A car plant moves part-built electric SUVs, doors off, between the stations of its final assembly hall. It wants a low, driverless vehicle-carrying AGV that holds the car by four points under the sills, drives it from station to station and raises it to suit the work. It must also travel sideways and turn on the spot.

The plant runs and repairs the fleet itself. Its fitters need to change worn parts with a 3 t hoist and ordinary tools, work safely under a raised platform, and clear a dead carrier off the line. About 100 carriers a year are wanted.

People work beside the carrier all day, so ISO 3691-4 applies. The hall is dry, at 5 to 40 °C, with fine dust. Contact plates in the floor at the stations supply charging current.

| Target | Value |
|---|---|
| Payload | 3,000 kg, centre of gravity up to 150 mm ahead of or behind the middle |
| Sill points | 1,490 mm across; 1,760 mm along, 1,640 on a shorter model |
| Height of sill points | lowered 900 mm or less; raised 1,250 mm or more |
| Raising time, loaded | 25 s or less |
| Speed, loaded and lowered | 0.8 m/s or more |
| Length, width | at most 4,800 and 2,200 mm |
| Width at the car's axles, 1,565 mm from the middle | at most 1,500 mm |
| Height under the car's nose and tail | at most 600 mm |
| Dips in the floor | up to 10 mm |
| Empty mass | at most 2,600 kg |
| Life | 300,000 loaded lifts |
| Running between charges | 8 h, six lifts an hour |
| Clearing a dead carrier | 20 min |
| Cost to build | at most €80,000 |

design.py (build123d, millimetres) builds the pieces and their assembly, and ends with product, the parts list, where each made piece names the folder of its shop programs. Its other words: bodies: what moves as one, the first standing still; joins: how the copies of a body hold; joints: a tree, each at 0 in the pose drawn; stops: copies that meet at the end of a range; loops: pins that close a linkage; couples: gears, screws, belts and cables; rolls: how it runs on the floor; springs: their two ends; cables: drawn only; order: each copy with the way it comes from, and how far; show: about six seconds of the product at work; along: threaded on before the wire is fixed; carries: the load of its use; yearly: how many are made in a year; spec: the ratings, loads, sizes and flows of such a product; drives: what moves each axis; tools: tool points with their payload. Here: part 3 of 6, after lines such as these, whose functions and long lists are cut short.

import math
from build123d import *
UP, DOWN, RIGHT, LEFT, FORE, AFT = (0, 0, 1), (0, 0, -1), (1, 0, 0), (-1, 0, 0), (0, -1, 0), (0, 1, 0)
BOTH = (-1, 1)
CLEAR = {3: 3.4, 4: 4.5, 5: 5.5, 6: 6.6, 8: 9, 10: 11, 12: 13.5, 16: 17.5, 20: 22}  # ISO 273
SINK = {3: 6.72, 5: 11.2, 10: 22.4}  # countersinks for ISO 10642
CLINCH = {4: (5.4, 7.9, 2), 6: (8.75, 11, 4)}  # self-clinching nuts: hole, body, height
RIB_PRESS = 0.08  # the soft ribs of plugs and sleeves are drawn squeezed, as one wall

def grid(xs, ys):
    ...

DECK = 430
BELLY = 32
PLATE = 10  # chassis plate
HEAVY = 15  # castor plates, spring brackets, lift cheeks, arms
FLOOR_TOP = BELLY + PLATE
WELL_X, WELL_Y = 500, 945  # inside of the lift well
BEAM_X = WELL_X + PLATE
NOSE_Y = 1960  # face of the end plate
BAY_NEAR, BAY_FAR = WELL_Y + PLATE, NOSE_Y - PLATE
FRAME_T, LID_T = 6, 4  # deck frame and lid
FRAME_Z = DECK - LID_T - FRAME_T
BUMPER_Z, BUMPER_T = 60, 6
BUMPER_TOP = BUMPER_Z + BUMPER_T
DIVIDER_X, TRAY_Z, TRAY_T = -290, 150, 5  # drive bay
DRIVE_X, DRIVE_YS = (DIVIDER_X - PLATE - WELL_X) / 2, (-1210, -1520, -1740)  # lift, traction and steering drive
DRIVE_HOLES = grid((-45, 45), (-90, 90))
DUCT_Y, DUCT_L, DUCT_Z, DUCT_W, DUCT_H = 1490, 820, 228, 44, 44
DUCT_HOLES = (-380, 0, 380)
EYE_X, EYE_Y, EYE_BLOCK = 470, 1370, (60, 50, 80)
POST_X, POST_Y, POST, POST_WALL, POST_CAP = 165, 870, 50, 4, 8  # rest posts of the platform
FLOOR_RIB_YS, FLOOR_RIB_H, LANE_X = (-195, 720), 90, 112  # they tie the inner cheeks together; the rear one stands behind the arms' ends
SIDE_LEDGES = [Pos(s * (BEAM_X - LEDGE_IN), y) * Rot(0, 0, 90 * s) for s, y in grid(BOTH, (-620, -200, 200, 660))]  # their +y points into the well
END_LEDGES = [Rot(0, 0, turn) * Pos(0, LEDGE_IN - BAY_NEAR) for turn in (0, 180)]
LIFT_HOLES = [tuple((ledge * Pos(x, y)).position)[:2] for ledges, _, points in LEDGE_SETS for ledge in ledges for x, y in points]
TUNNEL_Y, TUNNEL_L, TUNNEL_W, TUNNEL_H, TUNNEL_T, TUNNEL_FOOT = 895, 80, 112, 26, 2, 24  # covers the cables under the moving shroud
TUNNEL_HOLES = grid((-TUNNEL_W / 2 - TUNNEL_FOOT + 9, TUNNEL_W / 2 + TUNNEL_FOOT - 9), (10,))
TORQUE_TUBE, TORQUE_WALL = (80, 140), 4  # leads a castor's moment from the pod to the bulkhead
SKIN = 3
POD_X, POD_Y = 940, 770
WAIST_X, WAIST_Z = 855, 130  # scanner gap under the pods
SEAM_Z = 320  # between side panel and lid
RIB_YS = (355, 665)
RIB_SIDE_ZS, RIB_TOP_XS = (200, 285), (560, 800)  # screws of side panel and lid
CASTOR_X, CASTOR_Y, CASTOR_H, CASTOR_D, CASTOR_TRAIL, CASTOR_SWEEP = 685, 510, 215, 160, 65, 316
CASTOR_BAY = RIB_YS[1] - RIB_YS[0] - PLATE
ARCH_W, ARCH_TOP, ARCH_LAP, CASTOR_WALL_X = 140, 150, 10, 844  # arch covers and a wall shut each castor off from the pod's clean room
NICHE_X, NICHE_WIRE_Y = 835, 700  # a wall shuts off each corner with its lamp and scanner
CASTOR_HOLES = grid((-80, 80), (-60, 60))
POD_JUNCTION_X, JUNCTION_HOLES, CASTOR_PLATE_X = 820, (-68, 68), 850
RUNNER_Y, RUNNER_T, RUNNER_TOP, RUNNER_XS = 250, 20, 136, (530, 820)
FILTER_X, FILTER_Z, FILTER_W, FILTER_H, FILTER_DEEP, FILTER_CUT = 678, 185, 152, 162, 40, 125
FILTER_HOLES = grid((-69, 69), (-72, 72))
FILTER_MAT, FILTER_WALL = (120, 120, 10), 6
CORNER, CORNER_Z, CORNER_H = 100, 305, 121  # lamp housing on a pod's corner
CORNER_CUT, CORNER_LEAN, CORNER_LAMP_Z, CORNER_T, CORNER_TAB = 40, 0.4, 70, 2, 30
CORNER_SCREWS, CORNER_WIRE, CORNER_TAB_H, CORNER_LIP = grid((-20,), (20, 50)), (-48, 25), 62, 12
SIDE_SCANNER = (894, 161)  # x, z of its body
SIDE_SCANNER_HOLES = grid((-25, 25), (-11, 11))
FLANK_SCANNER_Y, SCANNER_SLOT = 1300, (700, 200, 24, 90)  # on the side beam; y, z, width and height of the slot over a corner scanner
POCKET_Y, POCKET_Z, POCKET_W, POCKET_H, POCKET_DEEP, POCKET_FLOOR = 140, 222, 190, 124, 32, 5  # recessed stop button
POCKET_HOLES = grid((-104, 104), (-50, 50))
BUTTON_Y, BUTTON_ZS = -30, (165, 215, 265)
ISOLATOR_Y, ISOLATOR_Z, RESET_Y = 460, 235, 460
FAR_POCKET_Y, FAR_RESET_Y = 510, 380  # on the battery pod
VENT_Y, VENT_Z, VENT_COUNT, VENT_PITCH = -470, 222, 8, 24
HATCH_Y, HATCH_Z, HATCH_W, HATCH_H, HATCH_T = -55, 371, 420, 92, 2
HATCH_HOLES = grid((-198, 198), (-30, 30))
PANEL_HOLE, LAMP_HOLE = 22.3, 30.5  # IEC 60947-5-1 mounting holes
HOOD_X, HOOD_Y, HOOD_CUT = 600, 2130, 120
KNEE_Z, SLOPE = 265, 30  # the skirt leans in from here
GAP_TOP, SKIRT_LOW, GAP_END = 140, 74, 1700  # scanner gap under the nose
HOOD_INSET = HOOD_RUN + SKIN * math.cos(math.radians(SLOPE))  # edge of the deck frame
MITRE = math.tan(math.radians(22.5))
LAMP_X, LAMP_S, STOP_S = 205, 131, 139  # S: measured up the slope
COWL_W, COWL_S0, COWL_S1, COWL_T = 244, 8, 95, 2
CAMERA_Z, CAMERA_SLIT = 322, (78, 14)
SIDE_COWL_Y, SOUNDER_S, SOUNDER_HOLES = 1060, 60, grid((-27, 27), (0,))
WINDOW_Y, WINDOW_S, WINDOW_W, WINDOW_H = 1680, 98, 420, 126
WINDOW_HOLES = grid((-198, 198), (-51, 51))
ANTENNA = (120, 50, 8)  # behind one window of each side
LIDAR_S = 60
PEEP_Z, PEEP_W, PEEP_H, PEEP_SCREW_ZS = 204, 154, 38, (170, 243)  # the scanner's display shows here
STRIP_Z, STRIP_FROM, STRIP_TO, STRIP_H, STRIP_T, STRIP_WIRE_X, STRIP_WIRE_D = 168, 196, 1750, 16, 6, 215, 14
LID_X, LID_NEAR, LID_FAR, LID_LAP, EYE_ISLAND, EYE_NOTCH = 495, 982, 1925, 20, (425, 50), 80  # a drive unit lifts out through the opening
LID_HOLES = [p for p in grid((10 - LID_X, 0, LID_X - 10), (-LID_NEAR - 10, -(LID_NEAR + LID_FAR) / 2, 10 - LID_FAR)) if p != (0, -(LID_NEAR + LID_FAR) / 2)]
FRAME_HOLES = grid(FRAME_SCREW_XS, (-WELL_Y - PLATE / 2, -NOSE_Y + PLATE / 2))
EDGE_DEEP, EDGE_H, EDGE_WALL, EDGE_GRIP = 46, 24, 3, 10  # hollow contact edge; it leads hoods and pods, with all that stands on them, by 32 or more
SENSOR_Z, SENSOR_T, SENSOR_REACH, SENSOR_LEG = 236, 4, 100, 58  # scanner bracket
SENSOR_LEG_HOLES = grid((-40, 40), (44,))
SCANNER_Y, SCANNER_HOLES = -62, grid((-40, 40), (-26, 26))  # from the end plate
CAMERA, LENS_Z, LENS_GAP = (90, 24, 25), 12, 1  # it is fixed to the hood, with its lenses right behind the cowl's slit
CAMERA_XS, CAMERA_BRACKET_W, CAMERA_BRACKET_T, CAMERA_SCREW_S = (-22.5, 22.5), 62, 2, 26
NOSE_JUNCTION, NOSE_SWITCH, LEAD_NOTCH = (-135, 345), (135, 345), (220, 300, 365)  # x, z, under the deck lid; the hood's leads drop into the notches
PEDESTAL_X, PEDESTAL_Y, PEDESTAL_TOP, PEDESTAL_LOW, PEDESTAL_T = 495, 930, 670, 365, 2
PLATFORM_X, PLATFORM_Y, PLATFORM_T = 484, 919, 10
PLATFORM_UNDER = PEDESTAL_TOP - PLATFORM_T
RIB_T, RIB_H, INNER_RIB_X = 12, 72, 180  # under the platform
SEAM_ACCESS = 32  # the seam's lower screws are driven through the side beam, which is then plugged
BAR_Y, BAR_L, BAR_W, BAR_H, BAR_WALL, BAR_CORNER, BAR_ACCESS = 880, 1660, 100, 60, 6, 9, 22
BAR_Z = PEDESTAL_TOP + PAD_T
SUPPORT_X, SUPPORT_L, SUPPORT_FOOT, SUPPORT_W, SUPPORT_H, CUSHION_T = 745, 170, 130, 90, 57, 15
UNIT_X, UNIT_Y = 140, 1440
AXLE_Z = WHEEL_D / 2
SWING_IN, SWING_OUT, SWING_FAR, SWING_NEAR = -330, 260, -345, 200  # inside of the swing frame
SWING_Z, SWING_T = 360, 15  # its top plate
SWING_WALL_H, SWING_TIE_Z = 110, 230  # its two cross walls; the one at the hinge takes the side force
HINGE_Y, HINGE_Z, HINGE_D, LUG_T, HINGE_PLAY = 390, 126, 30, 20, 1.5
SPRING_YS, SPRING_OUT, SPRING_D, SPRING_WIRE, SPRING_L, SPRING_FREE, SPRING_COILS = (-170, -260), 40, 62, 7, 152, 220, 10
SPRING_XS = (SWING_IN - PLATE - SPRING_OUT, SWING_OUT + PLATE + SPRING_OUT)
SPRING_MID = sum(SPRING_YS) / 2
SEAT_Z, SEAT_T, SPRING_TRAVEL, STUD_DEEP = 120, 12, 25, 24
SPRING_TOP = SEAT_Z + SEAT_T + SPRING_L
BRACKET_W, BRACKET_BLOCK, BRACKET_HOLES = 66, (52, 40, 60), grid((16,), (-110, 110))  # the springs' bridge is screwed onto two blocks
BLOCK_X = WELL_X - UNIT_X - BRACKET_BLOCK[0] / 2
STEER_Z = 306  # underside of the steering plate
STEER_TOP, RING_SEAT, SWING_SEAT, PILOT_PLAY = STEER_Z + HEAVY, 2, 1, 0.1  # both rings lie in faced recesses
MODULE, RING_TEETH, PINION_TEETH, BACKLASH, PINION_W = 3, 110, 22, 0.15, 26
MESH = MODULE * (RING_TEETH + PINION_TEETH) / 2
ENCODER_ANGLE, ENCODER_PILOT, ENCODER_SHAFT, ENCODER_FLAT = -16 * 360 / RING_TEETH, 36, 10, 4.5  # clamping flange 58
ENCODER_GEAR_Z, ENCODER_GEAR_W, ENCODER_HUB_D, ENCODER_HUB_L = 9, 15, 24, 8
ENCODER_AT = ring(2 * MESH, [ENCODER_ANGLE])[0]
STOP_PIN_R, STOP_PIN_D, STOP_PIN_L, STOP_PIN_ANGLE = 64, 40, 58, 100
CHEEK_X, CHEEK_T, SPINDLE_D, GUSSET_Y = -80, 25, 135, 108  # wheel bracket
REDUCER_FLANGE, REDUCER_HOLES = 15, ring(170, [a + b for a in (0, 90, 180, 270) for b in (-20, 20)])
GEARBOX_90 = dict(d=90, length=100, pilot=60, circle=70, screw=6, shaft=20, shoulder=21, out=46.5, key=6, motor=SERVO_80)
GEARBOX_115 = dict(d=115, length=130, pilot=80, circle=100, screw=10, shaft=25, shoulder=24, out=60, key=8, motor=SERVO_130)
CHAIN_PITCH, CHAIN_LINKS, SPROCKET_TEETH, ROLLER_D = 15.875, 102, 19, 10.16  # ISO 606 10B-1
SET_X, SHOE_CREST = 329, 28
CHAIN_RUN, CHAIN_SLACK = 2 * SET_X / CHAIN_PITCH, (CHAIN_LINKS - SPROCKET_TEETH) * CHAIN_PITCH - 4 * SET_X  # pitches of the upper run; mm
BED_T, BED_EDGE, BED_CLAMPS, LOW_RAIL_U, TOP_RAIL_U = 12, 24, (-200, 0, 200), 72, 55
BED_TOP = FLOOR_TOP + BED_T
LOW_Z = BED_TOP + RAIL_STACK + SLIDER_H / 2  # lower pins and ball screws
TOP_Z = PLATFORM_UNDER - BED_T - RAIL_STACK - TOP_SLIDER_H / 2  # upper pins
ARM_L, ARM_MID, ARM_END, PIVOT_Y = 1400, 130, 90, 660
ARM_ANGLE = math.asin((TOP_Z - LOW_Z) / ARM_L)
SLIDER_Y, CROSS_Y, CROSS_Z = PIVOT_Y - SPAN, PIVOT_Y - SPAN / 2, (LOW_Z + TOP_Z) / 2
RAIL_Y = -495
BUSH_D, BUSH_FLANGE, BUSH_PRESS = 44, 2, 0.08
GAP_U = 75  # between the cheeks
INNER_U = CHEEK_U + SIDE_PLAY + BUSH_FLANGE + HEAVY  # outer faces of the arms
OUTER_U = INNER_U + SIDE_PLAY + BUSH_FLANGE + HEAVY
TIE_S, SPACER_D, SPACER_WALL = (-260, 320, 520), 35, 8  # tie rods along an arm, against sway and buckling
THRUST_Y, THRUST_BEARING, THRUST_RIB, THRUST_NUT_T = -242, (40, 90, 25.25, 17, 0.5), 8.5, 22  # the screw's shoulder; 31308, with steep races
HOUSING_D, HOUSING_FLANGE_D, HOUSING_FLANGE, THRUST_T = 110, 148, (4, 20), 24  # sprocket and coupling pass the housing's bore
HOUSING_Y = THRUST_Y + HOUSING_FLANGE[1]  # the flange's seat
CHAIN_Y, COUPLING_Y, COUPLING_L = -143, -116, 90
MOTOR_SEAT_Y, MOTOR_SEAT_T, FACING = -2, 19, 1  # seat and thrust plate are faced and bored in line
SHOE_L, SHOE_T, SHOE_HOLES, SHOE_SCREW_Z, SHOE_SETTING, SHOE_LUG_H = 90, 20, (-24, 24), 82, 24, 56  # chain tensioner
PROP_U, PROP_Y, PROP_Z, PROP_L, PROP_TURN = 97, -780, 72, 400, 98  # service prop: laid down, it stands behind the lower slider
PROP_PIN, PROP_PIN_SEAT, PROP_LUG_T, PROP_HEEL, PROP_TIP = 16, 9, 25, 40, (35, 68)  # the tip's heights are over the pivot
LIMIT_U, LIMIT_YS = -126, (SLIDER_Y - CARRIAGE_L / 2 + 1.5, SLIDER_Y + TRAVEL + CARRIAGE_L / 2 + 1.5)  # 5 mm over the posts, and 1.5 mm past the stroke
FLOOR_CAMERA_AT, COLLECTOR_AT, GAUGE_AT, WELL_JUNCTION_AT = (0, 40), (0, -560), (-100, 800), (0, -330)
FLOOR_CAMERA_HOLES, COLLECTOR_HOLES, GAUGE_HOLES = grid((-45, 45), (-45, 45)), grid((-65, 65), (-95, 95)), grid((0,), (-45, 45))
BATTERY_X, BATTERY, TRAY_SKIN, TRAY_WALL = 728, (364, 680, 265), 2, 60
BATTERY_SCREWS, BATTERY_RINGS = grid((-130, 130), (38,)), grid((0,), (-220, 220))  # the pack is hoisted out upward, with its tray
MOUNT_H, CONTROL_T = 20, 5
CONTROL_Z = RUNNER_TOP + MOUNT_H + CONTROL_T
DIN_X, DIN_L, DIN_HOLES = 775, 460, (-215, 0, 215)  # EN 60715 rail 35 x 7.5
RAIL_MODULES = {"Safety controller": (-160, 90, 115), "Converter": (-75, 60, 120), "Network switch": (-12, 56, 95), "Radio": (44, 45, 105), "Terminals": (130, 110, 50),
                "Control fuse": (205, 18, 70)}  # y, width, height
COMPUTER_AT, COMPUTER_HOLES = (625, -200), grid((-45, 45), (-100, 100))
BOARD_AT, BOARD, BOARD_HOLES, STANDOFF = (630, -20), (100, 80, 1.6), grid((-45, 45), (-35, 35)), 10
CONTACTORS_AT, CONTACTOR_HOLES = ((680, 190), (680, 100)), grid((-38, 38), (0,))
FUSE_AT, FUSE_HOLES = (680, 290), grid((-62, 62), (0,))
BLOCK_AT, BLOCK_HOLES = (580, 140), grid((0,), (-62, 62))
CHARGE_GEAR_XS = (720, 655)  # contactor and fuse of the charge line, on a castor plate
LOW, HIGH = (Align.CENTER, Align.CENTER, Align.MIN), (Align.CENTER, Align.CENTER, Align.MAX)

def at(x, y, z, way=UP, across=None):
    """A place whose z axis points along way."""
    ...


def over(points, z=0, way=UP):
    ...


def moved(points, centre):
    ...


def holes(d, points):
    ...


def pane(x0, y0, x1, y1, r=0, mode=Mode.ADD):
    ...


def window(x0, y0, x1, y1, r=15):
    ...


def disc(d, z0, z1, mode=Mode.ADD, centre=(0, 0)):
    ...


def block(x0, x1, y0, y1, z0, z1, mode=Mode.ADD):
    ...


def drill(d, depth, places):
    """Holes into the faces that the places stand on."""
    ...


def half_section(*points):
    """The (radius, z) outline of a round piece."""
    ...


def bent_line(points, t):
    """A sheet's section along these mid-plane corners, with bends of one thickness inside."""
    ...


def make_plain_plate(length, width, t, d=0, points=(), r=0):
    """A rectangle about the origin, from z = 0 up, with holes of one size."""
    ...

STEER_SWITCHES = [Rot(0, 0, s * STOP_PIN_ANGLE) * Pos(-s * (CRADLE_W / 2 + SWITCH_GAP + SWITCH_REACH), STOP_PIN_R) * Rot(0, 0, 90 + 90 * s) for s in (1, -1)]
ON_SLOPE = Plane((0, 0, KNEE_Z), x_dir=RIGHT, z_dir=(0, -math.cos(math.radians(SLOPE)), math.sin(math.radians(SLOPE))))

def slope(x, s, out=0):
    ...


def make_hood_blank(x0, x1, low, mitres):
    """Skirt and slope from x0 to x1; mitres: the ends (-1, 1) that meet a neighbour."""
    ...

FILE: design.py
def make_hood_front():
    with BuildPart() as panel:
        add(make_hood_blank(HOOD_CUT - HOOD_X, HOOD_X - HOOD_CUT, GAP_TOP, BOTH))
        with BuildSketch(ON_SLOPE):
            holes_at = ((LAMP_HOLE, grid((-LAMP_X, LAMP_X), (LAMP_S,))), (PANEL_HOLE, [(0, STOP_S)]))
            for d, points in holes_at:
                with Locations(*points):
                    Circle(d / 2)
            pane(-55, 46, 55, 86, 4)  # the camera reaches through, into the cowl
        extrude(amount=-SKIN, mode=Mode.SUBTRACT)
        with BuildSketch(Plane.XZ):
            pane(-PEEP_W / 2, PEEP_Z - PEEP_H / 2, PEEP_W / 2, PEEP_Z + PEEP_H / 2, 4)
        extrude(amount=-SKIN, mode=Mode.SUBTRACT)
        drill(CLEAR[5], SKIN, [at(0, 0, z, FORE) for z in PEEP_SCREW_ZS])
        drill(STRIP_WIRE_D, SKIN, [at(s * STRIP_WIRE_X, 0, STRIP_Z, FORE) for s in BOTH])
        drill(4, SKIN, [slope(x, CAMERA_SCREW_S) for x in CAMERA_XS])
    return panel.part


def make_hood_corner(lidar=False):
    half = HOOD_CUT / math.sqrt(2)
    with BuildPart() as panel:
        add(make_hood_blank(-half, half, GAP_TOP, BOTH))
        if lidar:
            drill(LAMP_HOLE, SKIN, [slope(0, LIDAR_S)])
    return panel.part


def make_hood_side(hand):
    """x is hand times the distance from the carrier's middle."""
    near, far = hand * (POD_Y + 1), hand * (HOOD_Y - HOOD_CUT)
    gap = [(hand * (GAP_END - 60), SKIRT_LOW), (hand * GAP_END, GAP_TOP)] if hand > 0 else [(near, SKIRT_LOW), (near, GAP_TOP)]  # the left side is open for the flank scanner
    with BuildPart() as panel:
        add(make_hood_blank(min(near, far), max(near, far), SKIRT_LOW, (hand,)))
        with BuildSketch(Plane.XZ):  # the scanner gap runs out along the side
            Polygon(*gap, (far, GAP_TOP), (far, SKIRT_LOW))
        extrude(amount=-SKIN, mode=Mode.SUBTRACT)
        with BuildSketch(ON_SLOPE):
            with Locations((hand * WINDOW_Y, WINDOW_S)):
                RectangleRounded(WINDOW_W - 50, WINDOW_H - 40, 10)
        extrude(amount=-SKIN, mode=Mode.SUBTRACT)
        drill(CLINCH[4][0], SKIN, [slope(hand * WINDOW_Y + x, WINDOW_S + s) for x, s in WINDOW_HOLES])
        drill(PANEL_HOLE, SKIN, [slope(hand * SIDE_COWL_Y, SOUNDER_S)])
        drill(3, SKIN, [slope(hand * SIDE_COWL_Y + x, SOUNDER_S) for x, _ in SOUNDER_HOLES])
    return panel.part


def make_hood_lidar_corner():
    return make_hood_corner(lidar=True)


def make_hood_left_side():
    return make_hood_side(-1)


def make_hood_right_side():
    return make_hood_side(1)


def make_deck_frame():
    x, y, cut = HOOD_X - HOOD_INSET, HOOD_Y - HOOD_INSET, HOOD_CUT - HOOD_INSET * (1 - MITRE)
    with BuildPart() as frame:
        with BuildSketch():
            Polygon((x, -PEDESTAL_Y - 3), (-x, -PEDESTAL_Y - 3), (-x, cut - y), (cut - x, -y), (x - cut, -y), (x, cut - y))
            window(LID_LAP - LID_X, LID_LAP - LID_FAR, LID_X - LID_LAP, -LID_NEAR - LID_LAP, 25)
            for s in BOTH:
                pane(s * EYE_ISLAND[0], -EYE_Y - EYE_ISLAND[1], s * LID_X, EYE_ISLAND[1] - EYE_Y, 15)
            holes(5, LID_HOLES)
            holes(CLEAR[20], grid((-EYE_X, EYE_X), (-EYE_Y,)))
        extrude(amount=FRAME_T)
        with Locations(*[(x, y, FRAME_T) for x, y in FRAME_HOLES]):
            CounterSinkHole(CLEAR[5] / 2, SINK[5] / 2, counter_sink_angle=90)
    return frame.part


def make_deck_lid():
    with BuildPart() as lid:
        with BuildSketch():
            pane(-LID_X, -LID_FAR, LID_X, -LID_NEAR, 12)
            with Locations(*grid((-LID_X, LID_X), (-EYE_Y,))):  # hoist rings
                SlotCenterToCenter(2 * (LID_X - EYE_X), EYE_NOTCH, mode=Mode.SUBTRACT)
        extrude(amount=LID_T)
        with Locations(*[(x, y, LID_T) for x, y in LID_HOLES]):
            CounterSinkHole(CLEAR[5] / 2, SINK[5] / 2, counter_sink_angle=90)
    return lid.part


COWL_FOOT, COWL_HEAD = slope(0, COWL_S0).position, slope(0, COWL_S1).position


def make_cowl():
    """Stands upright on the slope, with a slit for a camera or a sounder."""
    t, lean = COWL_T, math.tan(math.radians(SLOPE))
    with BuildPart() as cowl:
        with BuildSketch(Plane.YZ):
            bent_line([(COWL_FOOT.Y - t / 2, COWL_FOOT.Z), (COWL_FOOT.Y - t / 2, COWL_HEAD.Z - t / 2), (COWL_HEAD.Y - t * lean, COWL_HEAD.Z - t / 2)], t)
        extrude(amount=COWL_W / 2, both=True)
        with BuildSketch(Plane.XZ):
            with Locations((0, CAMERA_Z)):
                SlotOverall(*CAMERA_SLIT)
        extrude(amount=-COWL_FOOT.Y, mode=Mode.SUBTRACT)
    return cowl.part


def make_cowl_cheek():
    top = COWL_HEAD.Z - COWL_T
    with BuildPart() as cheek:
        with BuildSketch(Plane.YZ) as outline:
            Polygon((COWL_FOOT.Y, COWL_FOOT.Z), (COWL_FOOT.Y + (top - COWL_FOOT.Z) * math.tan(math.radians(SLOPE)), top), (COWL_FOOT.Y, top))
            fillet(outline.vertices().group_by(Axis.Y)[-1].sort_by(Axis.X)[0], COWL_T)
        extrude(amount=COWL_T / 2, both=True)
    return cheek.part


def make_side_window():
    return make_plain_plate(WINDOW_W, WINDOW_H, SKIN, CLEAR[4], WINDOW_HOLES, 10)


def make_scanner_pane():
    return make_plain_plate(PEEP_W + 24, 96, SKIN, CLEAR[5], [(0, z - PEEP_Z) for z in PEEP_SCREW_ZS], 6)


def make_sensor_bracket():
    t = SENSOR_T
    with BuildPart() as bracket:
        with BuildSketch(Plane.YZ):
            bent_line([(-t / 2, SENSOR_LEG), (-t / 2, t / 2), (-SENSOR_REACH, t / 2)], t)
        extrude(amount=56, both=True)
        drill(CLEAR[6], t, [at(x, 0, z, AFT) for x, z in SENSOR_LEG_HOLES])
        drill(CLEAR[5], t, [at(x, SCANNER_Y + y, t) for x, y in SCANNER_HOLES])
    return bracket.part


CAMERA_BACK = COWL_FOOT.Y + LENS_GAP + CAMERA[1]
CAMERA_HOLES = [at(x, 0, LENS_Z, AFT) for x in CAMERA_XS]
CAMERA_BRACKET_SCREWS = [slope(x, CAMERA_SCREW_S) * at(0, 0, -SKIN - CAMERA_BRACKET_T, DOWN) for x in CAMERA_XS]


def make_camera_bracket():
    """It lies on the inside of the slope and holds the camera by its back."""
    t, lean = CAMERA_BRACKET_T, math.tan(math.radians(SLOPE))
    foot, y = slope(0, CAMERA_SCREW_S - 10, -SKIN - t / 2).position, CAMERA_BACK + t / 2
    with BuildPart() as bracket:
        with BuildSketch(Plane.YZ):
            bent_line([(foot.Y, foot.Z), (y, foot.Z + (y - foot.Y) / lean), (y, CAMERA_Z + LENS_Z)], t)
        extrude(amount=CAMERA_BRACKET_W / 2, both=True)
        drill(CLEAR[4], t, CAMERA_BRACKET_SCREWS + [at(x, CAMERA_BACK, CAMERA_Z, FORE) for x in CAMERA_XS])
    return bracket.part


def swept(path, z, outline, hollow=()):
    """A section (outward, up), run along a path that has the outside on its left."""
    with BuildPart() as strip:
        with BuildLine() as line:
            Polyline(*[(x, y, z) for x, y in path])
        way = (Vector(*path[1]) - Vector(*path[0])).normalized()
        with BuildSketch(Plane((*path[0], z), x_dir=Vector(UP).cross(way), z_dir=way)):
            Polygon(*outline)
            if hollow:
                Polygon(*hollow, mode=Mode.SUBTRACT)
        sweep(path=line.wire(), transition=Transition.RIGHT)
    return strip.part


def make_safety_edge(path):
    """Rubber profile that grips the rim of a bumper plate. The switching strip lies in its nose; the chamber behind it is the overtravel."""
    lip, h, wall = BUMPER_T / 2, EDGE_H / 2, EDGE_WALL
    outline = [(0, lip), (-EDGE_GRIP, lip), (-EDGE_GRIP, 8), (0, 8), (4, h), (EDGE_DEEP - 8, h), (EDGE_DEEP - 2, h - 3), (EDGE_DEEP, h - 8)]
    chamber = [(wall, 6), (2 * wall, h - wall), (EDGE_DEEP - 9, h - wall), (EDGE_DEEP - 6, 5)]
    return swept(path, 0, *[half + [(u, -z) for u, z in reversed(half)] for half in (outline, chamber)])


def make_light_strip():
    path = [(HOOD_X, -STRIP_TO), (HOOD_X, HOOD_CUT - HOOD_Y), (HOOD_X - HOOD_CUT, -HOOD_Y), (STRIP_FROM, -HOOD_Y)]
    h = STRIP_H / 2
    return swept(path, 0, [(0, -h), (STRIP_T - 2, -h), (STRIP_T, 2 - h), (STRIP_T, h - 2), (STRIP_T - 2, h), (0, h)])


def make_hoist_ring():
    with BuildPart() as hoist:
        disc(20, -36, 0)
        disc(54, 0, 26)
        with BuildSketch(Plane.XY.offset(26)):
            RegularPolygon(14, 6, major_radius=False)
        extrude(amount=14)
        with Locations(at(0, 0, 14, RIGHT)):
            Cylinder(9, 76)
        with BuildLine(Plane.XZ) as bail:
            Line((-30, 14), (-30, 66))
            ThreePointArc((-30, 66), (0, 96), (30, 66))
            Line((30, 66), (30, 14))
        with BuildSketch(Plane.XY.offset(14)):
            with Locations((-30, 0)):
                Circle(7)
        sweep(path=bail.wire())
    return hoist.part


# ---------------------------------------------------------------- pod covers
def side(y, z, out=0):
    return at(POD_X + out, y, z, RIGHT)


SIDE_SCREWS = [side(s * y, z) for s in BOTH for y in RIB_YS for z in RIB_SIDE_ZS]
BUTTON_PLACES = [side(BUTTON_Y, z) for z in BUTTON_ZS] + [side(RESET_Y, BUTTON_ZS[0])]
FAR_RESET = side(FAR_RESET_Y, BUTTON_ZS[0])

def make_pod_side(controls):
    t, half, rib = SKIN, POD_Y - SKIN - 0.5, RIB_YS[1] + PLATE / 2
    pocket = POCKET_Y if controls else FAR_POCKET_Y
    with BuildPart() as panel:
        with BuildSketch(Plane.XZ):
            bent_line([(POD_X - t / 2, SEAM_Z - 1), (POD_X - t / 2, WAIST_Z + t / 2), (WAIST_X - t / 2, WAIST_Z + t / 2), (WAIST_X - t / 2, BUMPER_TOP + 1)], t)
        extrude(amount=half, both=True)
        for s in BOTH:
            block(POD_X - t, POD_X, s * (rib - 1), s * half, CORNER_Z - 1, SEAM_Z, Mode.SUBTRACT)  # corner lamps
        block(WAIST_X - t, POD_X, rib - 1, half, BUMPER_TOP, WAIST_Z + 3 * t, Mode.SUBTRACT)  # corner scanner
        drill(CLEAR[5], t, SIDE_SCREWS)
        with BuildSketch(Plane.YZ.offset(POD_X)):
            with Locations((VENT_Y, VENT_Z)):
                with GridLocations(VENT_PITCH, 0, VENT_COUNT, 1):
                    SlotOverall(110, 8, rotation=90)
            with Locations((pocket, POCKET_Z)):
                RectangleRounded(POCKET_W + 1, POCKET_H + 1, 4)
            with Locations(SCANNER_SLOT[:2]):
                RectangleRounded(*SCANNER_SLOT[2:], 4)
        extrude(amount=-t, mode=Mode.SUBTRACT)
        drill(CLINCH[4][0], t, [side(pocket + y, POCKET_Z + z) for y, z in POCKET_HOLES])
        drill(PANEL_HOLE, t, BUTTON_PLACES + [side(ISOLATOR_Y, ISOLATOR_Z)] if controls else [FAR_RESET])
    return panel.part


def make_battery_side_panel():
    return make_pod_side(controls=False)


def make_control_side_panel():
    return make_pod_side(controls=True)


POD_LID_SCREWS = [at(x, s * y, DECK) for s in BOTH for y in RIB_YS for x in RIB_TOP_XS]


def make_pod_lid():
    t = SKIN
    with BuildPart() as lid:
        with BuildSketch(Plane.XZ):
            bent_line([(PEDESTAL_X + 5, DECK - t / 2), (POD_X - t / 2, DECK - t / 2), (POD_X - t / 2, SEAM_Z + 1)], t)
        extrude(amount=POD_Y, both=True)
        for s in BOTH:  # the top stands out over the corner lamps
            block(POD_X - 3 * t, POD_X, s * (POD_Y - CORNER - 1), s * POD_Y, SEAM_Z, DECK, Mode.SUBTRACT)
        drill(CLEAR[5], t, POD_LID_SCREWS)
        with BuildSketch(Plane.YZ.offset(POD_X)):
            with Locations((HATCH_Y, HATCH_Z)):
                RectangleRounded(HATCH_W - 50, HATCH_H - 26, 8)
        extrude(amount=-t, mode=Mode.SUBTRACT)
        drill(CLINCH[4][0], t, [side(HATCH_Y + y, HATCH_Z + z) for y, z in HATCH_HOLES])
    return lid.part


def make_hatch():
    with BuildPart() as hatch:
        with BuildSketch():
            RectangleRounded(HATCH_W, HATCH_H, 4)
            holes(CLEAR[4], HATCH_HOLES)
            holes(PANEL_HOLE, [(0, 0)])
        extrude(amount=HATCH_T)
    return hatch.part


def make_stop_pocket():
    with BuildPart() as pocket:
        with BuildSketch():
            RectangleRounded(POCKET_W + 32, POCKET_H + 12, 5)
            holes(CLEAR[4], POCKET_HOLES)
        extrude(amount=SKIN)
        with BuildSketch():
            RectangleRounded(POCKET_W, POCKET_H, 5)
        extrude(amount=-POCKET_DEEP - POCKET_FLOOR)
        with BuildSketch(Plane.XY.offset(SKIN)):
            RectangleRounded(POCKET_W - 2 * SKIN, POCKET_H - 2 * SKIN, 3)
        extrude(amount=-POCKET_DEEP - SKIN, mode=Mode.SUBTRACT)
        drill(PANEL_HOLE, POCKET_FLOOR, [at(0, 0, -POCKET_DEEP)])
    return pocket.part


FACET_IN = (CORNER_CUT + CORNER_LEAN * CORNER_LAMP_Z) / 2
FACET = Plane((-FACET_IN, -FACET_IN, CORNER_LAMP_Z), x_dir=(-1, 1, 0), z_dir=(1, 1, CORNER_LEAN))


def make_corner_housing():
    """The pod's corner is the z axis. Both ends have a tab, so one shape serves each corner."""
    with BuildPart() as form:
        block(-CORNER, 0, -CORNER, 0, 0, CORNER_H)
        split(bisect_by=FACET, keep=Keep.BOTTOM)
        fillet([edge for edge in form.edges() if edge.length >= CORNER_H and max(edge.center().X, edge.center().Y) > -1], 2 * CORNER_T)
        block(-CORNER, -CORNER_TAB, -CORNER, -CORNER_TAB, 0, CORNER_H, Mode.SUBTRACT)
    with BuildPart() as housing:
        add(Solid.thicken(Shell([f for f in form.faces() if 1 < f.center().Z < CORNER_H - 1 and max(f.center().X, f.center().Y) > 1 - CORNER_TAB or FACET.contains(f.center())]), -CORNER_T))
        block(-CORNER, CORNER_T - CORNER, -CORNER, -CORNER_LIP, CORNER_TAB_H, CORNER_H, Mode.SUBTRACT)  # room for the brake's punch
        block(-CORNER, -CORNER_LIP, -CORNER, CORNER_T - CORNER, CORNER_TAB_H, CORNER_H, Mode.SUBTRACT)
        drill(LAMP_HOLE, CORNER_T, [Location(FACET)])
        drill(CLINCH[4][0], CORNER_T, [p for u, z in CORNER_SCREWS for p in (at(u, -CORNER, z, FORE), at(-CORNER, u, z, LEFT))])
    return housing.part


def make_battery_tray():
    t, half = TRAY_SKIN, BATTERY[1] / 2 + TRAY_SKIN / 2
    with BuildPart() as tray:
        with BuildSketch(Plane.YZ.offset(BEAM_X + 8)):
            bent_line([(-half, TRAY_WALL), (-half, t / 2), (half, t / 2), (half, TRAY_WALL)], t)
        extrude(amount=BATTERY_X + BATTERY[0] / 2 - BEAM_X)
        drill(CLEAR[8], t, [at(RUNNER_XS[0], s * RUNNER_Y, t) for s in BOTH])
        drill(CLEAR[8], t, [at(BATTERY_X + x, s * (half + t / 2), z, (0, s, 0)) for s in BOTH for x, z in BATTERY_SCREWS])
    return tray.part


def make_control_plate():
    with BuildPart() as plate:
        with BuildSketch():
            pane(BEAM_X + 6, -335, 840, 335, 8)
            holes(CLEAR[8], grid(RUNNER_XS, (-RUNNER_Y, RUNNER_Y)))
            holes(5, grid((DIN_X,), DIN_HOLES) + moved(COMPUTER_HOLES, COMPUTER_AT) + moved(FUSE_HOLES, FUSE_AT) + moved(BLOCK_HOLES, BLOCK_AT))
            holes(5, [p for centre in CONTACTORS_AT for p in moved(CONTACTOR_HOLES, centre)])
            holes(3, moved(BOARD_HOLES, BOARD_AT))
        extrude(amount=CONTROL_T)
    return plate.part


def make_signal_board():
    return make_plain_plate(*BOARD, 3.2, BOARD_HOLES)


# ---------------------------------------------------------------- bought electrics; a panel's face lies on z = 0
def make_battery():
    w, length, h = BATTERY
    with BuildPart() as pack:
        Box(w, length, h, align=LOW)
        chamfer(pack.edges().filter_by(Axis.X), 4)
        block(-w / 2, -w / 2 + 70, -length / 2, -length / 2 + 90, 95, h, Mode.SUBTRACT)  # plug bay
        drill(8, 14, [at(x, s * length / 2, z - TRAY_SKIN, (0, s, 0)) for s in BOTH for x, z in BATTERY_SCREWS])
        drill(10, 18, over(BATTERY_RINGS, h))
    return pack.part


def make_battery_ring():
    """Its bail is drawn folded flat, and in one with its foot"""
    with BuildPart() as hoist:
        disc(10, -15, 0)
        disc(36, 0, 13)
        with BuildSketch(Plane.XY.offset(13)):
            RegularPolygon(8, 6, major_radius=False)
        extrude(amount=6)
        with BuildSketch(Plane.XY.offset(2)):
            pane(-28, -5, 28, 65, 14)
            window(-19, 4, 19, 56, 8)
        extrude(amount=9)
    return hoist.part


def make_cased_unit(w, length, h, points, fins=0, ports=(), port_d=14):
    """A box on a base with two lugs along y, with cooling fins and round sockets on top."""
    reach = max(abs(y) for _, y in points) + 7
    with BuildPart() as unit:
        with BuildSketch():
            RectangleRounded(w, 2 * reach, 4)
            holes(CLEAR[5], points)
        extrude(amount=3)
        with BuildSketch():
            RectangleRounded(w, length, 4)
        extrude(amount=h)
        if fins:
            with Locations((-w / 4, 0, h)):
                with GridLocations(w / 2 / (fins + 1), 0, fins, 1):
                    Box(w / 4 / (fins + 1), length, 12, align=HIGH, mode=Mode.SUBTRACT)
        for centre in ports:
            disc(port_d, h, h + 10, centre=centre)
    return unit.part


DRIVE_PORTS = grid((15, 42), (-60, -20, 20, 60))
JUNCTION_PORTS = grid((-13, 13), (-48, -24, 0, 24, 48))
SWITCH_PORTS = [(0, y) for _, y in JUNCTION_PORTS[:5]]


def make_servo_drive():
    return make_cased_unit(120, 164, 55, DRIVE_HOLES, 5, DRIVE_PORTS, 23)


def make_junction_box():
    return make_cased_unit(54, 122, 22, grid((0,), JUNCTION_HOLES), 0, JUNCTION_PORTS)


def make_nose_switch():
    return make_cased_unit(54, 122, 22, grid((0,), JUNCTION_HOLES), 0, SWITCH_PORTS)


def make_computer():
    return make_cased_unit(130, 184, 62, COMPUTER_HOLES, 6, grid((35,), (-60, -20, 20, 60)))


def make_contactor():
    return make_cased_unit(56, 60, 78, [(y, x) for x, y in CONTACTOR_HOLES], 0, grid((0,), (-16, 16)))


def make_fuse():
    return make_cased_unit(40, 108, 32, [(y, x) for x, y in FUSE_HOLES], 0, grid((0,), (-36, 36)))


def make_distribution_block():
    return make_cased_unit(64, 108, 45, BLOCK_HOLES, 0, grid((-16, 16), (-36, 0, 36)))


def make_height_sensor():
    return make_cased_unit(60, 74, 70, GAUGE_HOLES, 0, [(0, 0)])


def make_floor_camera():
    with BuildPart() as camera:
        add(make_cased_unit(104, 74, 50, FLOOR_CAMERA_HOLES, 0, [(0, 0)]))
        disc(50, -8, 0)
    return camera.part


def make_collector():
    with BuildPart() as collector:
        with BuildSketch():
            RectangleRounded(152, 212, 8)
            holes(CLEAR[8], COLLECTOR_HOLES)
        extrude(amount=8)
        block(-50, 50, -80, 80, -16, 45)
        for s in BOTH:  # sprung copper shoes, drawn lifted
            block(s * 12, s * 42, -60, 60, -24, -16)
    return collector.part


def make_din_rail():
    with BuildPart() as rail:
        with BuildSketch(Plane.XZ):
            half = [(13.5, 0), (13.5, 6.5), (17.5, 6.5), (17.5, 7.5), (12.5, 7.5), (12.5, 1)]
            Polygon(*half, *[(-x, z) for x, z in reversed(half)])
        extrude(amount=DIN_L / 2, both=True)
        drill(CLEAR[5], 1, [at(0, y, 1) for y in DIN_HOLES])
    return rail.part


def make_rail_module(name):
    _, width, h = RAIL_MODULES[name]
    with BuildPart() as module:
        block(-45, 45, -width / 2, width / 2, 3, 0.7 * h)
        block(-26, 26, -width / 2, width / 2, 0.7 * h, h)
        block(-14, 14, -width / 2, width / 2, 3, 7.5, Mode.SUBTRACT)
        block(-17.5, 17.5, -width / 2, width / 2, 6.5, 7.5, Mode.SUBTRACT)  # the foot clips round the rail
    return module.part


def make_rubber_mount():
    with BuildPart() as mount:
        disc(30, 0, MOUNT_H)
        disc(8, -16, 0)
        drill(8, 10, [at(0, 0, MOUNT_H)])
    return mount.part


def make_standoff():
    with BuildPart() as standoff:
        with BuildSketch():
            RegularPolygon(2.75, 6, major_radius=False)
        extrude(amount=STANDOFF)
        disc(3, -6, 0)
        drill(3, 7, [at(0, 0, STANDOFF)])
    return standoff.part


def make_duct():
    with BuildPart() as duct:
        block(0, DUCT_W, -DUCT_L / 2, DUCT_L / 2, 0, DUCT_H)
        block(2, DUCT_W - 2, -DUCT_L / 2, DUCT_L / 2, 2, DUCT_H, Mode.SUBTRACT)
        drill(CLEAR[5], 2, [at(0, y, DUCT_H / 2, LEFT) for y in DUCT_HOLES])
        drill(14, 2, [at(DUCT_W, y, DUCT_H / 2, RIGHT) for y in DUCT_HOLES])
    return duct.part


def make_scanner_body():
    """Hangs under z = 0, its window downward."""
    with BuildPart() as body:
        with BuildSketch():
            RectangleRounded(112, 110, 30)
        extrude(amount=-96)
        drill(5, 10, [at(x, y, 0) for x, y in SCANNER_HOLES])
    return body.part


def make_scanner_window(d, h):
    with BuildPart() as hood:
        Cone(0.44 * d, d / 2, h, align=HIGH)
    return hood.part


def make_corner_scanner_body():
    """Its back lies on y = 0."""
    with BuildPart() as body:
        block(-40, 40, 0, 80, -25, 25)
        fillet(body.edges().filter_by(Axis.Z).group_by(Axis.Y)[-1], 15)
        drill(5, 9, [at(x, 0, z, FORE) for x, z in SIDE_SCANNER_HOLES])
    return body.part


def make_camera():
    """Its back lies on y = 0."""
    w, deep, h = CAMERA
    with BuildPart() as camera:
        block(-w / 2, w / 2, -deep, 0, 0, h)
        fillet(camera.edges().filter_by(Axis.Y), 5)
        drill(10, 2, [at(x, -deep, LENS_Z, FORE) for x in (-25, 0, 25)])
        drill(4, 8, CAMERA_HOLES)
    return camera.part


def make_lidar_body():
    """Its foot leans with the slope, so that the body stands upright."""
    with BuildPart() as body:
        with Locations(LIDAR_UPRIGHT):
            Cylinder(31, 50, align=HIGH)
        Cone(24, 20, 26, align=LOW)
        split(bisect_by=Plane.XY)
        disc(30, -14, 0)
    return body.part


def make_lidar_cap():
    with BuildPart() as cap:
        disc(64, 0, 12)
        fillet(cap.edges().sort_by(Axis.Z)[-1], 7)
    return cap.part


LIDAR_UPRIGHT = Pos(0, 14, 42) * Rot(SLOPE - 90, 0, 0)


def make_dome_lamp():
    with BuildPart() as lamp:
        disc(82, 0, 9)
        chamfer(lamp.edges().sort_by(Axis.Z)[-1], 4)
        disc(52, 9, 30)
        fillet(lamp.edges().sort_by(Axis.Z)[-1], 18)
        disc(30, -14, 0)
    return lamp.part


def make_panel_head(d, h, r):
    """Bezel of a device in a 22.3 hole."""
    with BuildPart() as head:
        disc(d, 0, h)
        fillet(head.edges().sort_by(Axis.Z)[-1], r)
        disc(22, -12, 0)
    return head.part


def make_sounder():
    """Sits behind the panel, which lies under z = 0."""
    with BuildPart() as sounder:
        with BuildSketch():
            SlotOverall(68, 16)
            holes(CLEAR[3], SOUNDER_HOLES)
        extrude(amount=4)
        disc(36, 0, 34)
        disc(18, 0, 3, Mode.SUBTRACT)
    return sounder.part


def make_antenna():
    return make_plain_plate(*ANTENNA, r=6)


def make_stop_collar():
    with BuildPart() as collar:
        disc(58, 0, 2)
        disc(30, 2, 12)
        disc(22, -12, 0)
    return collar.part


def make_stop_head():
    with BuildPart() as head:
        disc(18, 12, 18)
        disc(40, 18, 32)
        fillet(head.edges().sort_by(Axis.Z)[-1], 7)
    return head.part


def make_isolator_knob():
    with BuildPart() as knob:
        with BuildSketch():
            RectangleRounded(72, 72, 8)
        extrude(amount=3)
        disc(52, 3, 5)
        block(-8, 8, -30, 30, 5, 17)
        disc(22, -12, 0)
    return knob.part


def make_panel_back(w, h, deep):
    """Nut and contact block in one, from the panel's inner face at z = 0."""
    with BuildPart() as back:
        disc(29, -8, 0)
        block(-w / 2, w / 2, -h / 2, h / 2, -deep, -8)
        disc(22, -12, 0, Mode.SUBTRACT)
    return back.part


def make_filter(fan):
    with BuildPart() as hood:
        with BuildSketch():
            RectangleRounded(FILTER_W, FILTER_H, 3)
        extrude(amount=FILTER_DEEP)
        chamfer(hood.edges().group_by(Axis.Z)[-1], 3)
        block(10 - FILTER_W / 2, FILTER_W / 2 - 10, 16 - FILTER_H / 2, FILTER_H / 2 - 16, FILTER_DEEP - 2, FILTER_DEEP, Mode.SUBTRACT)
        block(-60, 60, -FILTER_H / 2, 60, FILTER_WALL, FILTER_DEEP - FILTER_WALL, Mode.SUBTRACT)  # the air comes in from below
        if fan:
            block(-60, 60, -60, 60, -38, 0)
        disc(114, -38, FILTER_WALL, Mode.SUBTRACT)
        if fan:  # its rotor is drawn at rest, and its finger guard is left out
            disc(44, -36, -4)
            with Locations((0, 0, -20)):
                with PolarLocations(39, 7):
                    Box(38, 26, 2, rotation=(35, 0, 0))
        drill(CLEAR[3], FILTER_DEEP, [at(x, y, FILTER_DEEP) for x, y in FILTER_HOLES])
        drill(7.5, FILTER_DEEP - 6, [at(x, y, FILTER_DEEP) for x, y in FILTER_HOLES])
    return hood.part


# ---------------------------------------------------------------- standard fasteners
def make_screw(standard, d, length):
    r, key = d / 2, {3: 2.5, 4: 3, 5: 4, 6: 5, 8: 6, 10: 8, 12: 10}[d]
    shank = [(0, -length), (r - 0.5, -length), (r, 0.5 - length)]
    if standard == "ISO4762":
        head = {3: 5.5, 4: 7, 5: 8.5, 6: 10, 8: 13, 10: 16, 12: 18}[d] / 2
        outline, top = shank + [(r, 0), (head, 0), (head, 0.9 * d), (head - 0.1 * d, d), (0, d)], d
    elif standard == "ISO7380":
        head, top, key = {3: 5.7, 4: 7.6, 5: 9.5, 6: 10.5, 8: 14}[d] / 2, 0.55 * d, 0.6 * d
        outline = shank + [(r, 0), (head, 0), (head, 0.08 * d), (0.8 * head, 0.35 * d), (0.42 * head, top), (0, top)]
    elif standard == "ISO10642":
        outline, top, key = shank + [(r, r - 1.12 * d), (1.12 * d, 0), (0, 0)], 0, 0.6 * d
    else:  # set screw
        outline, top, key = shank + [(r, 0), (0, 0)], 0, d / 2
    with BuildPart() as screw:
        revolve(half_section(*outline), Axis.Z)
        with BuildSketch(Plane.XY.offset(top)):
            RegularPolygon(key / 2, 6, major_radius=False)
        extrude(amount=-0.4 * d, mode=Mode.SUBTRACT)
    return screw.part


def make_nut(thread, across, h):
    with BuildPart() as nut:
        with BuildSketch():
            RegularPolygon(across / 2, 6, major_radius=False)
            Circle(thread / 2, mode=Mode.SUBTRACT)
        extrude(amount=h)
    return nut.part


def make_tie_nut():
    with BuildPart() as nut:
        add(make_nut(16, 24, 14.8))
        revolve(half_section((8, 14.8), (11.3, 14.8), (9.6, 19.6), (8, 19.6)), Axis.Z)  # nylon insert
    return nut.part


def make_clinch_nut(thread):
    shank, body, h = CLINCH[thread]
    with BuildPart() as nut:
        disc(body, 0, h)
        disc(shank, -0.9, 0)
        disc(thread, -0.9, h, Mode.SUBTRACT)
    return nut.part


def make_sleeve(hole, length):
    """Lines a cable's hole; its flange lies on z = 0."""
    with BuildPart() as sleeve:
        disc(hole + 6, 0, 2)
        disc(hole + RIB_PRESS, -length, 0)
        disc(hole - 4, -length, 2, Mode.SUBTRACT)
    return sleeve.part


def make_beam_plug():
    with BuildPart() as plug:
        disc(SEAM_ACCESS + 6, 0, 2)
        disc(SEAM_ACCESS + RIB_PRESS, -PLATE, 0)
        disc(SEAM_ACCESS - 4, -PLATE, 0, Mode.SUBTRACT)
    return plug.part


def make_rod(length):
    with BuildPart() as rod:
        disc(16, -length, 0)
        chamfer(rod.edges().filter_by(GeomType.CIRCLE), 0.6)
    return rod.part


# ---------------------------------------------------------------- where every copy lies
def spread(frames, *places):
    return [frame * place for frame in frames for place in places]


def on(frame, points, z=0, way=UP):
    return spread([frame], *over(points, z, way))


def along_arm(way, s):
    """y and z of a point on the arms that rise toward way times y."""
    return CROSS_Y + way * s * math.cos(ARM_ANGLE), CROSS_Z + s * math.sin(ARM_ANGLE)


FLIP = Rot(180, 0, 0)
ENDS = [Rot(0, 0, 0), Rot(0, 0, 180)]  # front and battery pod, rear and control pod
BATTERY_POD, CONTROL_POD = ENDS
QUARTERS = [Pos(0, 0, BUMPER_Z + BUMPER_T / 2) * turn for turn in (Rot(0, 0, 0), FLIP, Rot(0, 0, 180), Rot(0, 180, 0))]
TORQUE_TUBES = spread(ENDS, *[at(BEAM_X + TORQUE_TUBE[0] / 2, s * (RIB_YS[1] + PLATE / 2), BUMPER_TOP + TORQUE_TUBE[1] / 2, (0, s, 0)) for s in BOTH])
UNITS = spread(ENDS, Pos(UNIT_X, -UNIT_Y, 0))
AXLES = spread(UNITS, at(0, 0, AXLE_Z, RIGHT))
STEER_BOXES = spread(UNITS, Pos(MESH, 0, STEER_Z))
PINION_TURN = Rot(0, 0, 180 / PINION_TEETH)
ENCODER_TURN = Rot(0, 0, ENCODER_ANGLE) * PINION_TURN
ENCODER_GEARS = spread(UNITS, Pos(*ENCODER_AT, STEER_TOP + ENCODER_GEAR_Z) * ENCODER_TURN)
SETS = [Pos(s * SET_X, 0, 0) for s in BOTH]
SCREW_TURNS = (90, 90 - (-CHAIN_RUN % 1) * 360 / SPROCKET_TEETH)  # the sprockets as the chain holds them
THRUSTS = spread(SETS, at(0, THRUST_Y, LOW_Z, AFT))
SCREWS = [frame * Rot(0, 0, -turn) for frame, turn in zip(THRUSTS, SCREW_TURNS)]
LIFT_BOXES = spread(SETS, at(0, MOTOR_SEAT_Y, LOW_Z, FORE))
BIG_SERVOS = spread(AXLES, Pos(0, 0, CHEEK_X - REDUCER_FLANGE)) + spread(LIFT_BOXES, Pos(0, 0, -GEARBOX_115["length"]))
SMALL_SERVOS = spread(STEER_BOXES, Pos(0, 0, -GEARBOX_90["length"]))
HINGES = [at(SWING_IN, HINGE_Y, HINGE_Z, RIGHT), at(SWING_OUT, HINGE_Y, HINGE_Z, LEFT)]
SPRING_SIDES = [Pos(SPRING_XS[0], SPRING_MID, 0) * Rot(0, 0, 180), Pos(SPRING_XS[1], SPRING_MID, 0)]
SPRINGS = grid(SPRING_XS, SPRING_YS)
SPRING_BRACKETS = spread(UNITS, *spread(SPRING_SIDES, Pos(0, 0, SPRING_TOP)))
CASTORS = [Pos(x, y, CASTOR_H) for x, y in grid((CASTOR_X, -CASTOR_X), (-CASTOR_Y, CASTOR_Y))]
SWITCH_BRACKETS = spread(spread(UNITS, *STEER_SWITCHES), Pos(0, 0, SWING_Z + SWING_T)) + [Pos(SET_X + LIMIT_U, y, FLOOR_TOP) * Rot(0, 0, 180) for y in LIMIT_YS]
LOW_RAILS = spread(SETS, *over(grid((-LOW_RAIL_U, LOW_RAIL_U), (RAIL_Y,)), BED_TOP))
TOP_RAILS = spread(SETS, *over(grid((-TOP_RAIL_U, TOP_RAIL_U), (RAIL_Y,)), PLATFORM_UNDER - BED_T, DOWN))
ARMS = [(way, face, frame, s) for way, face in ((-1, INNER_U), (1, OUTER_U)) for frame in SETS for s in BOTH]
PINS = [(INNER_U, PIVOT_Y, LOW_Z), (INNER_U, SLIDER_Y, TOP_Z), (OUTER_U, CROSS_Y, CROSS_Z), (OUTER_U, PIVOT_Y, TOP_Z), (OUTER_U, SLIDER_Y, LOW_Z)]
TIES = {way: [along_arm(way, s) for s in TIE_S] for way in BOTH}
PROP_X = SET_X + PROP_U + PROP_PIN  # the lug's inner face
PROP_PIVOTS = [at(s * (PROP_X - PROP_PIN / 2), PROP_Y, PROP_Z, RIGHT) for s in BOTH]
PROP_LUGS = [at(s * PROP_X, PROP_Y, PROP_Z, (-s, 0, 0), (0, -s, 0)) for s in BOTH]
STOP_PINS = spread(UNITS, Pos(0, STOP_PIN_R, STEER_TOP))
CRADLES = spread(STOP_PINS, Pos(0, 0, STOP_PIN_L))
TUNNELS = spread(ENDS, Pos(0, -TUNNEL_Y, FLOOR_TOP))
SIDE_FACE = Rot(0, 0, 90) * Pos(0, -PLATFORM_X, 0)
BARS = spread(ENDS, Pos(0, -BAR_Y, BAR_Z))
SUPPORTS = spread(BARS, *over(grid((-SUPPORT_X, SUPPORT_X), (0,)), BAR_H))
NOSE = Pos(0, -HOOD_Y, 0)
FLANKS = {hand: Pos(-hand * HOOD_X, 0, 0) * Rot(0, 0, -hand * 90) for hand in BOTH}
CORNERS = {s: Pos(s * (HOOD_X - HOOD_CUT / 2), HOOD_CUT / 2 - HOOD_Y, 0) * Rot(0, 0, s * 45) for s in BOTH}
COWLS = spread(ENDS, NOSE, *[FLANKS[hand] * Pos(hand * SIDE_COWL_Y, 0, 0) for hand in BOTH])
WINDOWS = spread(ENDS, *[FLANKS[hand] * slope(hand * WINDOW_Y, WINDOW_S) for hand in BOTH])
SOUNDERS = spread(ENDS, *[FLANKS[hand] * slope(hand * SIDE_COWL_Y, SOUNDER_S) for hand in BOTH])
LIDARS = spread(ENDS, CORNERS[1] * slope(0, LIDAR_S))
POD_CORNERS = spread(ENDS, Pos(POD_X, -POD_Y, CORNER_Z) * Rot(0, 0, -90), Pos(POD_X, POD_Y, CORNER_Z))
LAMPS = spread(ENDS, *[NOSE * slope(s * LAMP_X, LAMP_S) for s in BOTH]) + spread(POD_CORNERS, Location(FACET))
POCKETS = [BATTERY_POD * side(FAR_POCKET_Y, POCKET_Z), CONTROL_POD * side(POCKET_Y, POCKET_Z)]
STOPS = spread(ENDS, NOSE * slope(0, STOP_S)) + spread(POCKETS, Pos(0, 0, -POCKET_DEEP))
BUTTONS = spread([CONTROL_POD], *BUTTON_PLACES) + [BATTERY_POD * FAR_RESET]
HATCHES = spread(ENDS, side(HATCH_Y, HATCH_Z))
FANS = spread(ENDS, at(FILTER_X, POD_Y, FILTER_Z, AFT, LEFT))
EXITS = spread(ENDS, at(FILTER_X, -POD_Y, FILTER_Z, FORE))
SENSOR_BRACKETS = spread(ENDS, Pos(0, -NOSE_Y, SENSOR_Z))
SCANNERS = spread(SENSOR_BRACKETS, Pos(0, SCANNER_Y, 0))
CAMERAS = spread(ENDS, NOSE * Pos(0, CAMERA_BACK, CAMERA_Z - LENS_Z))
CORNER_SCANNERS = spread(ENDS, Pos(SIDE_SCANNER[0], RIB_YS[1] + PLATE / 2, SIDE_SCANNER[1])) + spread(ENDS, Pos(BEAM_X, -FLANK_SCANNER_Y, SIDE_SCANNER[1]) * Rot(0, 0, -90))
DRIVES = spread(ENDS, *over(grid((DRIVE_X,), DRIVE_YS), TRAY_Z + TRAY_T))
JUNCTIONS = (spread(ENDS, at(NOSE_JUNCTION[0], -BAY_FAR, NOSE_JUNCTION[1], AFT, UP)) + spread(ENDS, *over(grid((POD_JUNCTION_X,), (-CASTOR_Y, CASTOR_Y)), CASTOR_H + HEAVY))
             + [Pos(*WELL_JUNCTION_AT, FLOOR_TOP)])
DUCTS = spread(ENDS, *over(grid((BEAM_X,), (-DUCT_Y, DUCT_Y)), DUCT_Z))
NOSE_SWITCHES = spread(ENDS, at(NOSE_SWITCH[0], -BAY_FAR, NOSE_SWITCH[1], AFT, UP))
CHARGE_GEAR = over(grid(CHARGE_GEAR_XS, (-CASTOR_Y,)), CASTOR_H + HEAVY)
CONTROLS = CONTROL_POD * Pos(0, 0, CONTROL_Z)
CROSSWISE = Rot(0, 0, 90)
BEHIND = Pos(0, 0, -SKIN)

PLACES = {
    # chassis
    "Well floor": [Pos(0, 0, BELLY)],
    "Side beam": spread(ENDS, Pos(WELL_X, 0, 0)),
    "Bulkhead": spread(ENDS, Pos(0, -WELL_Y, 0)),
    "End plate": spread(ENDS, Pos(0, -BAY_FAR, 0)),
    "Floor rib": over(grid((0,), FLOOR_RIB_YS), FLOOR_TOP),
    "Divider": spread(ENDS, Pos(DIVIDER_X, 0, 0)),
    "Drive tray": spread(ENDS, Pos(DRIVE_X, sum(DRIVE_YS[::2]) / 2, TRAY_Z)),
    "Hinge lug": spread(UNITS, *[Pos(x + s * (PLATE + HINGE_PLAY + BUSH_FLANGE + LUG_T / 2), HINGE_Y, HINGE_Z) for s, x in zip(BOTH, (SWING_IN, SWING_OUT))]),
    "Bracket block": spread(SPRING_BRACKETS, *over(grid((BLOCK_X - SPRING_XS[1],), [y for _, y in BRACKET_HOLES]))),
    "Eye block": spread(ENDS, *over(grid((EYE_X, -EYE_X), (-EYE_Y,)), FRAME_Z)),
    "Rest post": over(grid((-POST_X, POST_X), (-POST_Y, POST_Y)), FLOOR_TOP),
    "Post cap": over(grid((-POST_X, POST_X), (-POST_Y, POST_Y)), PLATFORM_UNDER - RIB_H - POST_CAP),
    "Pod floor": spread(ENDS, Pos(0, 0, BUMPER_Z)),
    "Pod rib": spread(ENDS, *[Pos(0, s * y, 0) for s in BOTH for y in RIB_YS]),
    "Castor plate": spread(ENDS, *over(grid((CASTOR_X,), (-CASTOR_Y, CASTOR_Y)), CASTOR_H)),
    "Pod end": spread(ENDS, *[Pos(0, s * (POD_Y - SKIN / 2), 0) for s in BOTH]),
    "Arch cover": spread(CASTORS, *[at(0, s * (CASTOR_BAY / 2 + PLATE), (BUMPER_TOP + ARCH_TOP + ARCH_LAP) / 2 - CASTOR_H, (0, s, 0)) for s in BOTH]),
    "Castor wall": spread(ENDS, *[at(CASTOR_WALL_X, s * CASTOR_Y, (BUMPER_TOP + CASTOR_H) / 2, RIGHT) for s in BOTH]),
    "Lamp wall": spread(ENDS, Pos(NICHE_X + SKIN / 2, 0, 0) * Rot(0, 0, 180)),
    "Scanner wall": spread(ENDS, Pos(NICHE_X + SKIN / 2, 0, 0)),
    "Runner": spread(ENDS, *[Pos(0, s * RUNNER_Y, 0) for s in BOTH]),
    "Bumper plate": spread(ENDS, Pos(0, 0, BUMPER_Z)),
    "Foot plate": QUARTERS,
    "Torque tube": TORQUE_TUBES,
    "Tube cap": spread(TORQUE_TUBES, Pos(0, 0, WELL_Y - RIB_YS[1] - PLATE / 2)),
    "Side ledge": spread(SIDE_LEDGES, Pos(0, 0, BELLY - PLATE)),

    "End ledge": spread(END_LEDGES, Pos(0, 0, BELLY - PLATE)),
    # lift frame
    "Lift frame screw": over(LIFT_HOLES, FLOOR_TOP),
    "Cable tunnel": TUNNELS,
    "Cable tunnel screw": spread(TUNNELS, *over(TUNNEL_HOLES, TUNNEL_T)),
    "Prop lug": PROP_LUGS,
    "Service prop": spread(PROP_PIVOTS, Rot(0, 0, PROP_TURN)),
    "Prop screw": spread(PROP_LUGS, Pos(0, 0, -PROP_PIN_SEAT)),
    "Shoe lug": [at(0, CHAIN_Y - SHOE_T / 2, FLOOR_TOP + SHOE_LUG_H / 2, FORE)],
    "Lift cheek": spread(SETS, *[Pos(s * (GAP_U + HEAVY / 2), 0, 0) for s in BOTH]),
    "Thrust plate": spread(SETS, at(0, HOUSING_Y + THRUST_T, LOW_Z, FORE)),
    "Lower bed": spread(SETS, Pos(0, RAIL_Y, FLOOR_TOP)),
    # castors
    "Castor top": CASTORS,
    "Castor fork": CASTORS,
    "Castor wheels": spread(CASTORS, at(0, CASTOR_TRAIL, CASTOR_D / 2 - CASTOR_H, RIGHT)),
    "Castor screw": spread(CASTORS, *over(CASTOR_HOLES, -10, DOWN)),
    # suspension
    "Swing top": spread(UNITS, Pos(0, 0, SWING_Z)),
    "Swing side": spread(UNITS, Pos(SWING_IN - PLATE / 2, 0, 0), Pos(SWING_OUT + PLATE / 2, 0, 0)),
    "Swing wall": spread(UNITS, *[at((SWING_IN + SWING_OUT) / 2, y, z, FORE) for y, z in ((SWING_FAR + PLATE, SWING_Z - SWING_WALL_H / 2), (-SWING_FAR, SWING_TIE_Z))]),
    "Spring seat": spread(UNITS, *spread(SPRING_SIDES, Pos(0, 0, SEAT_Z))),
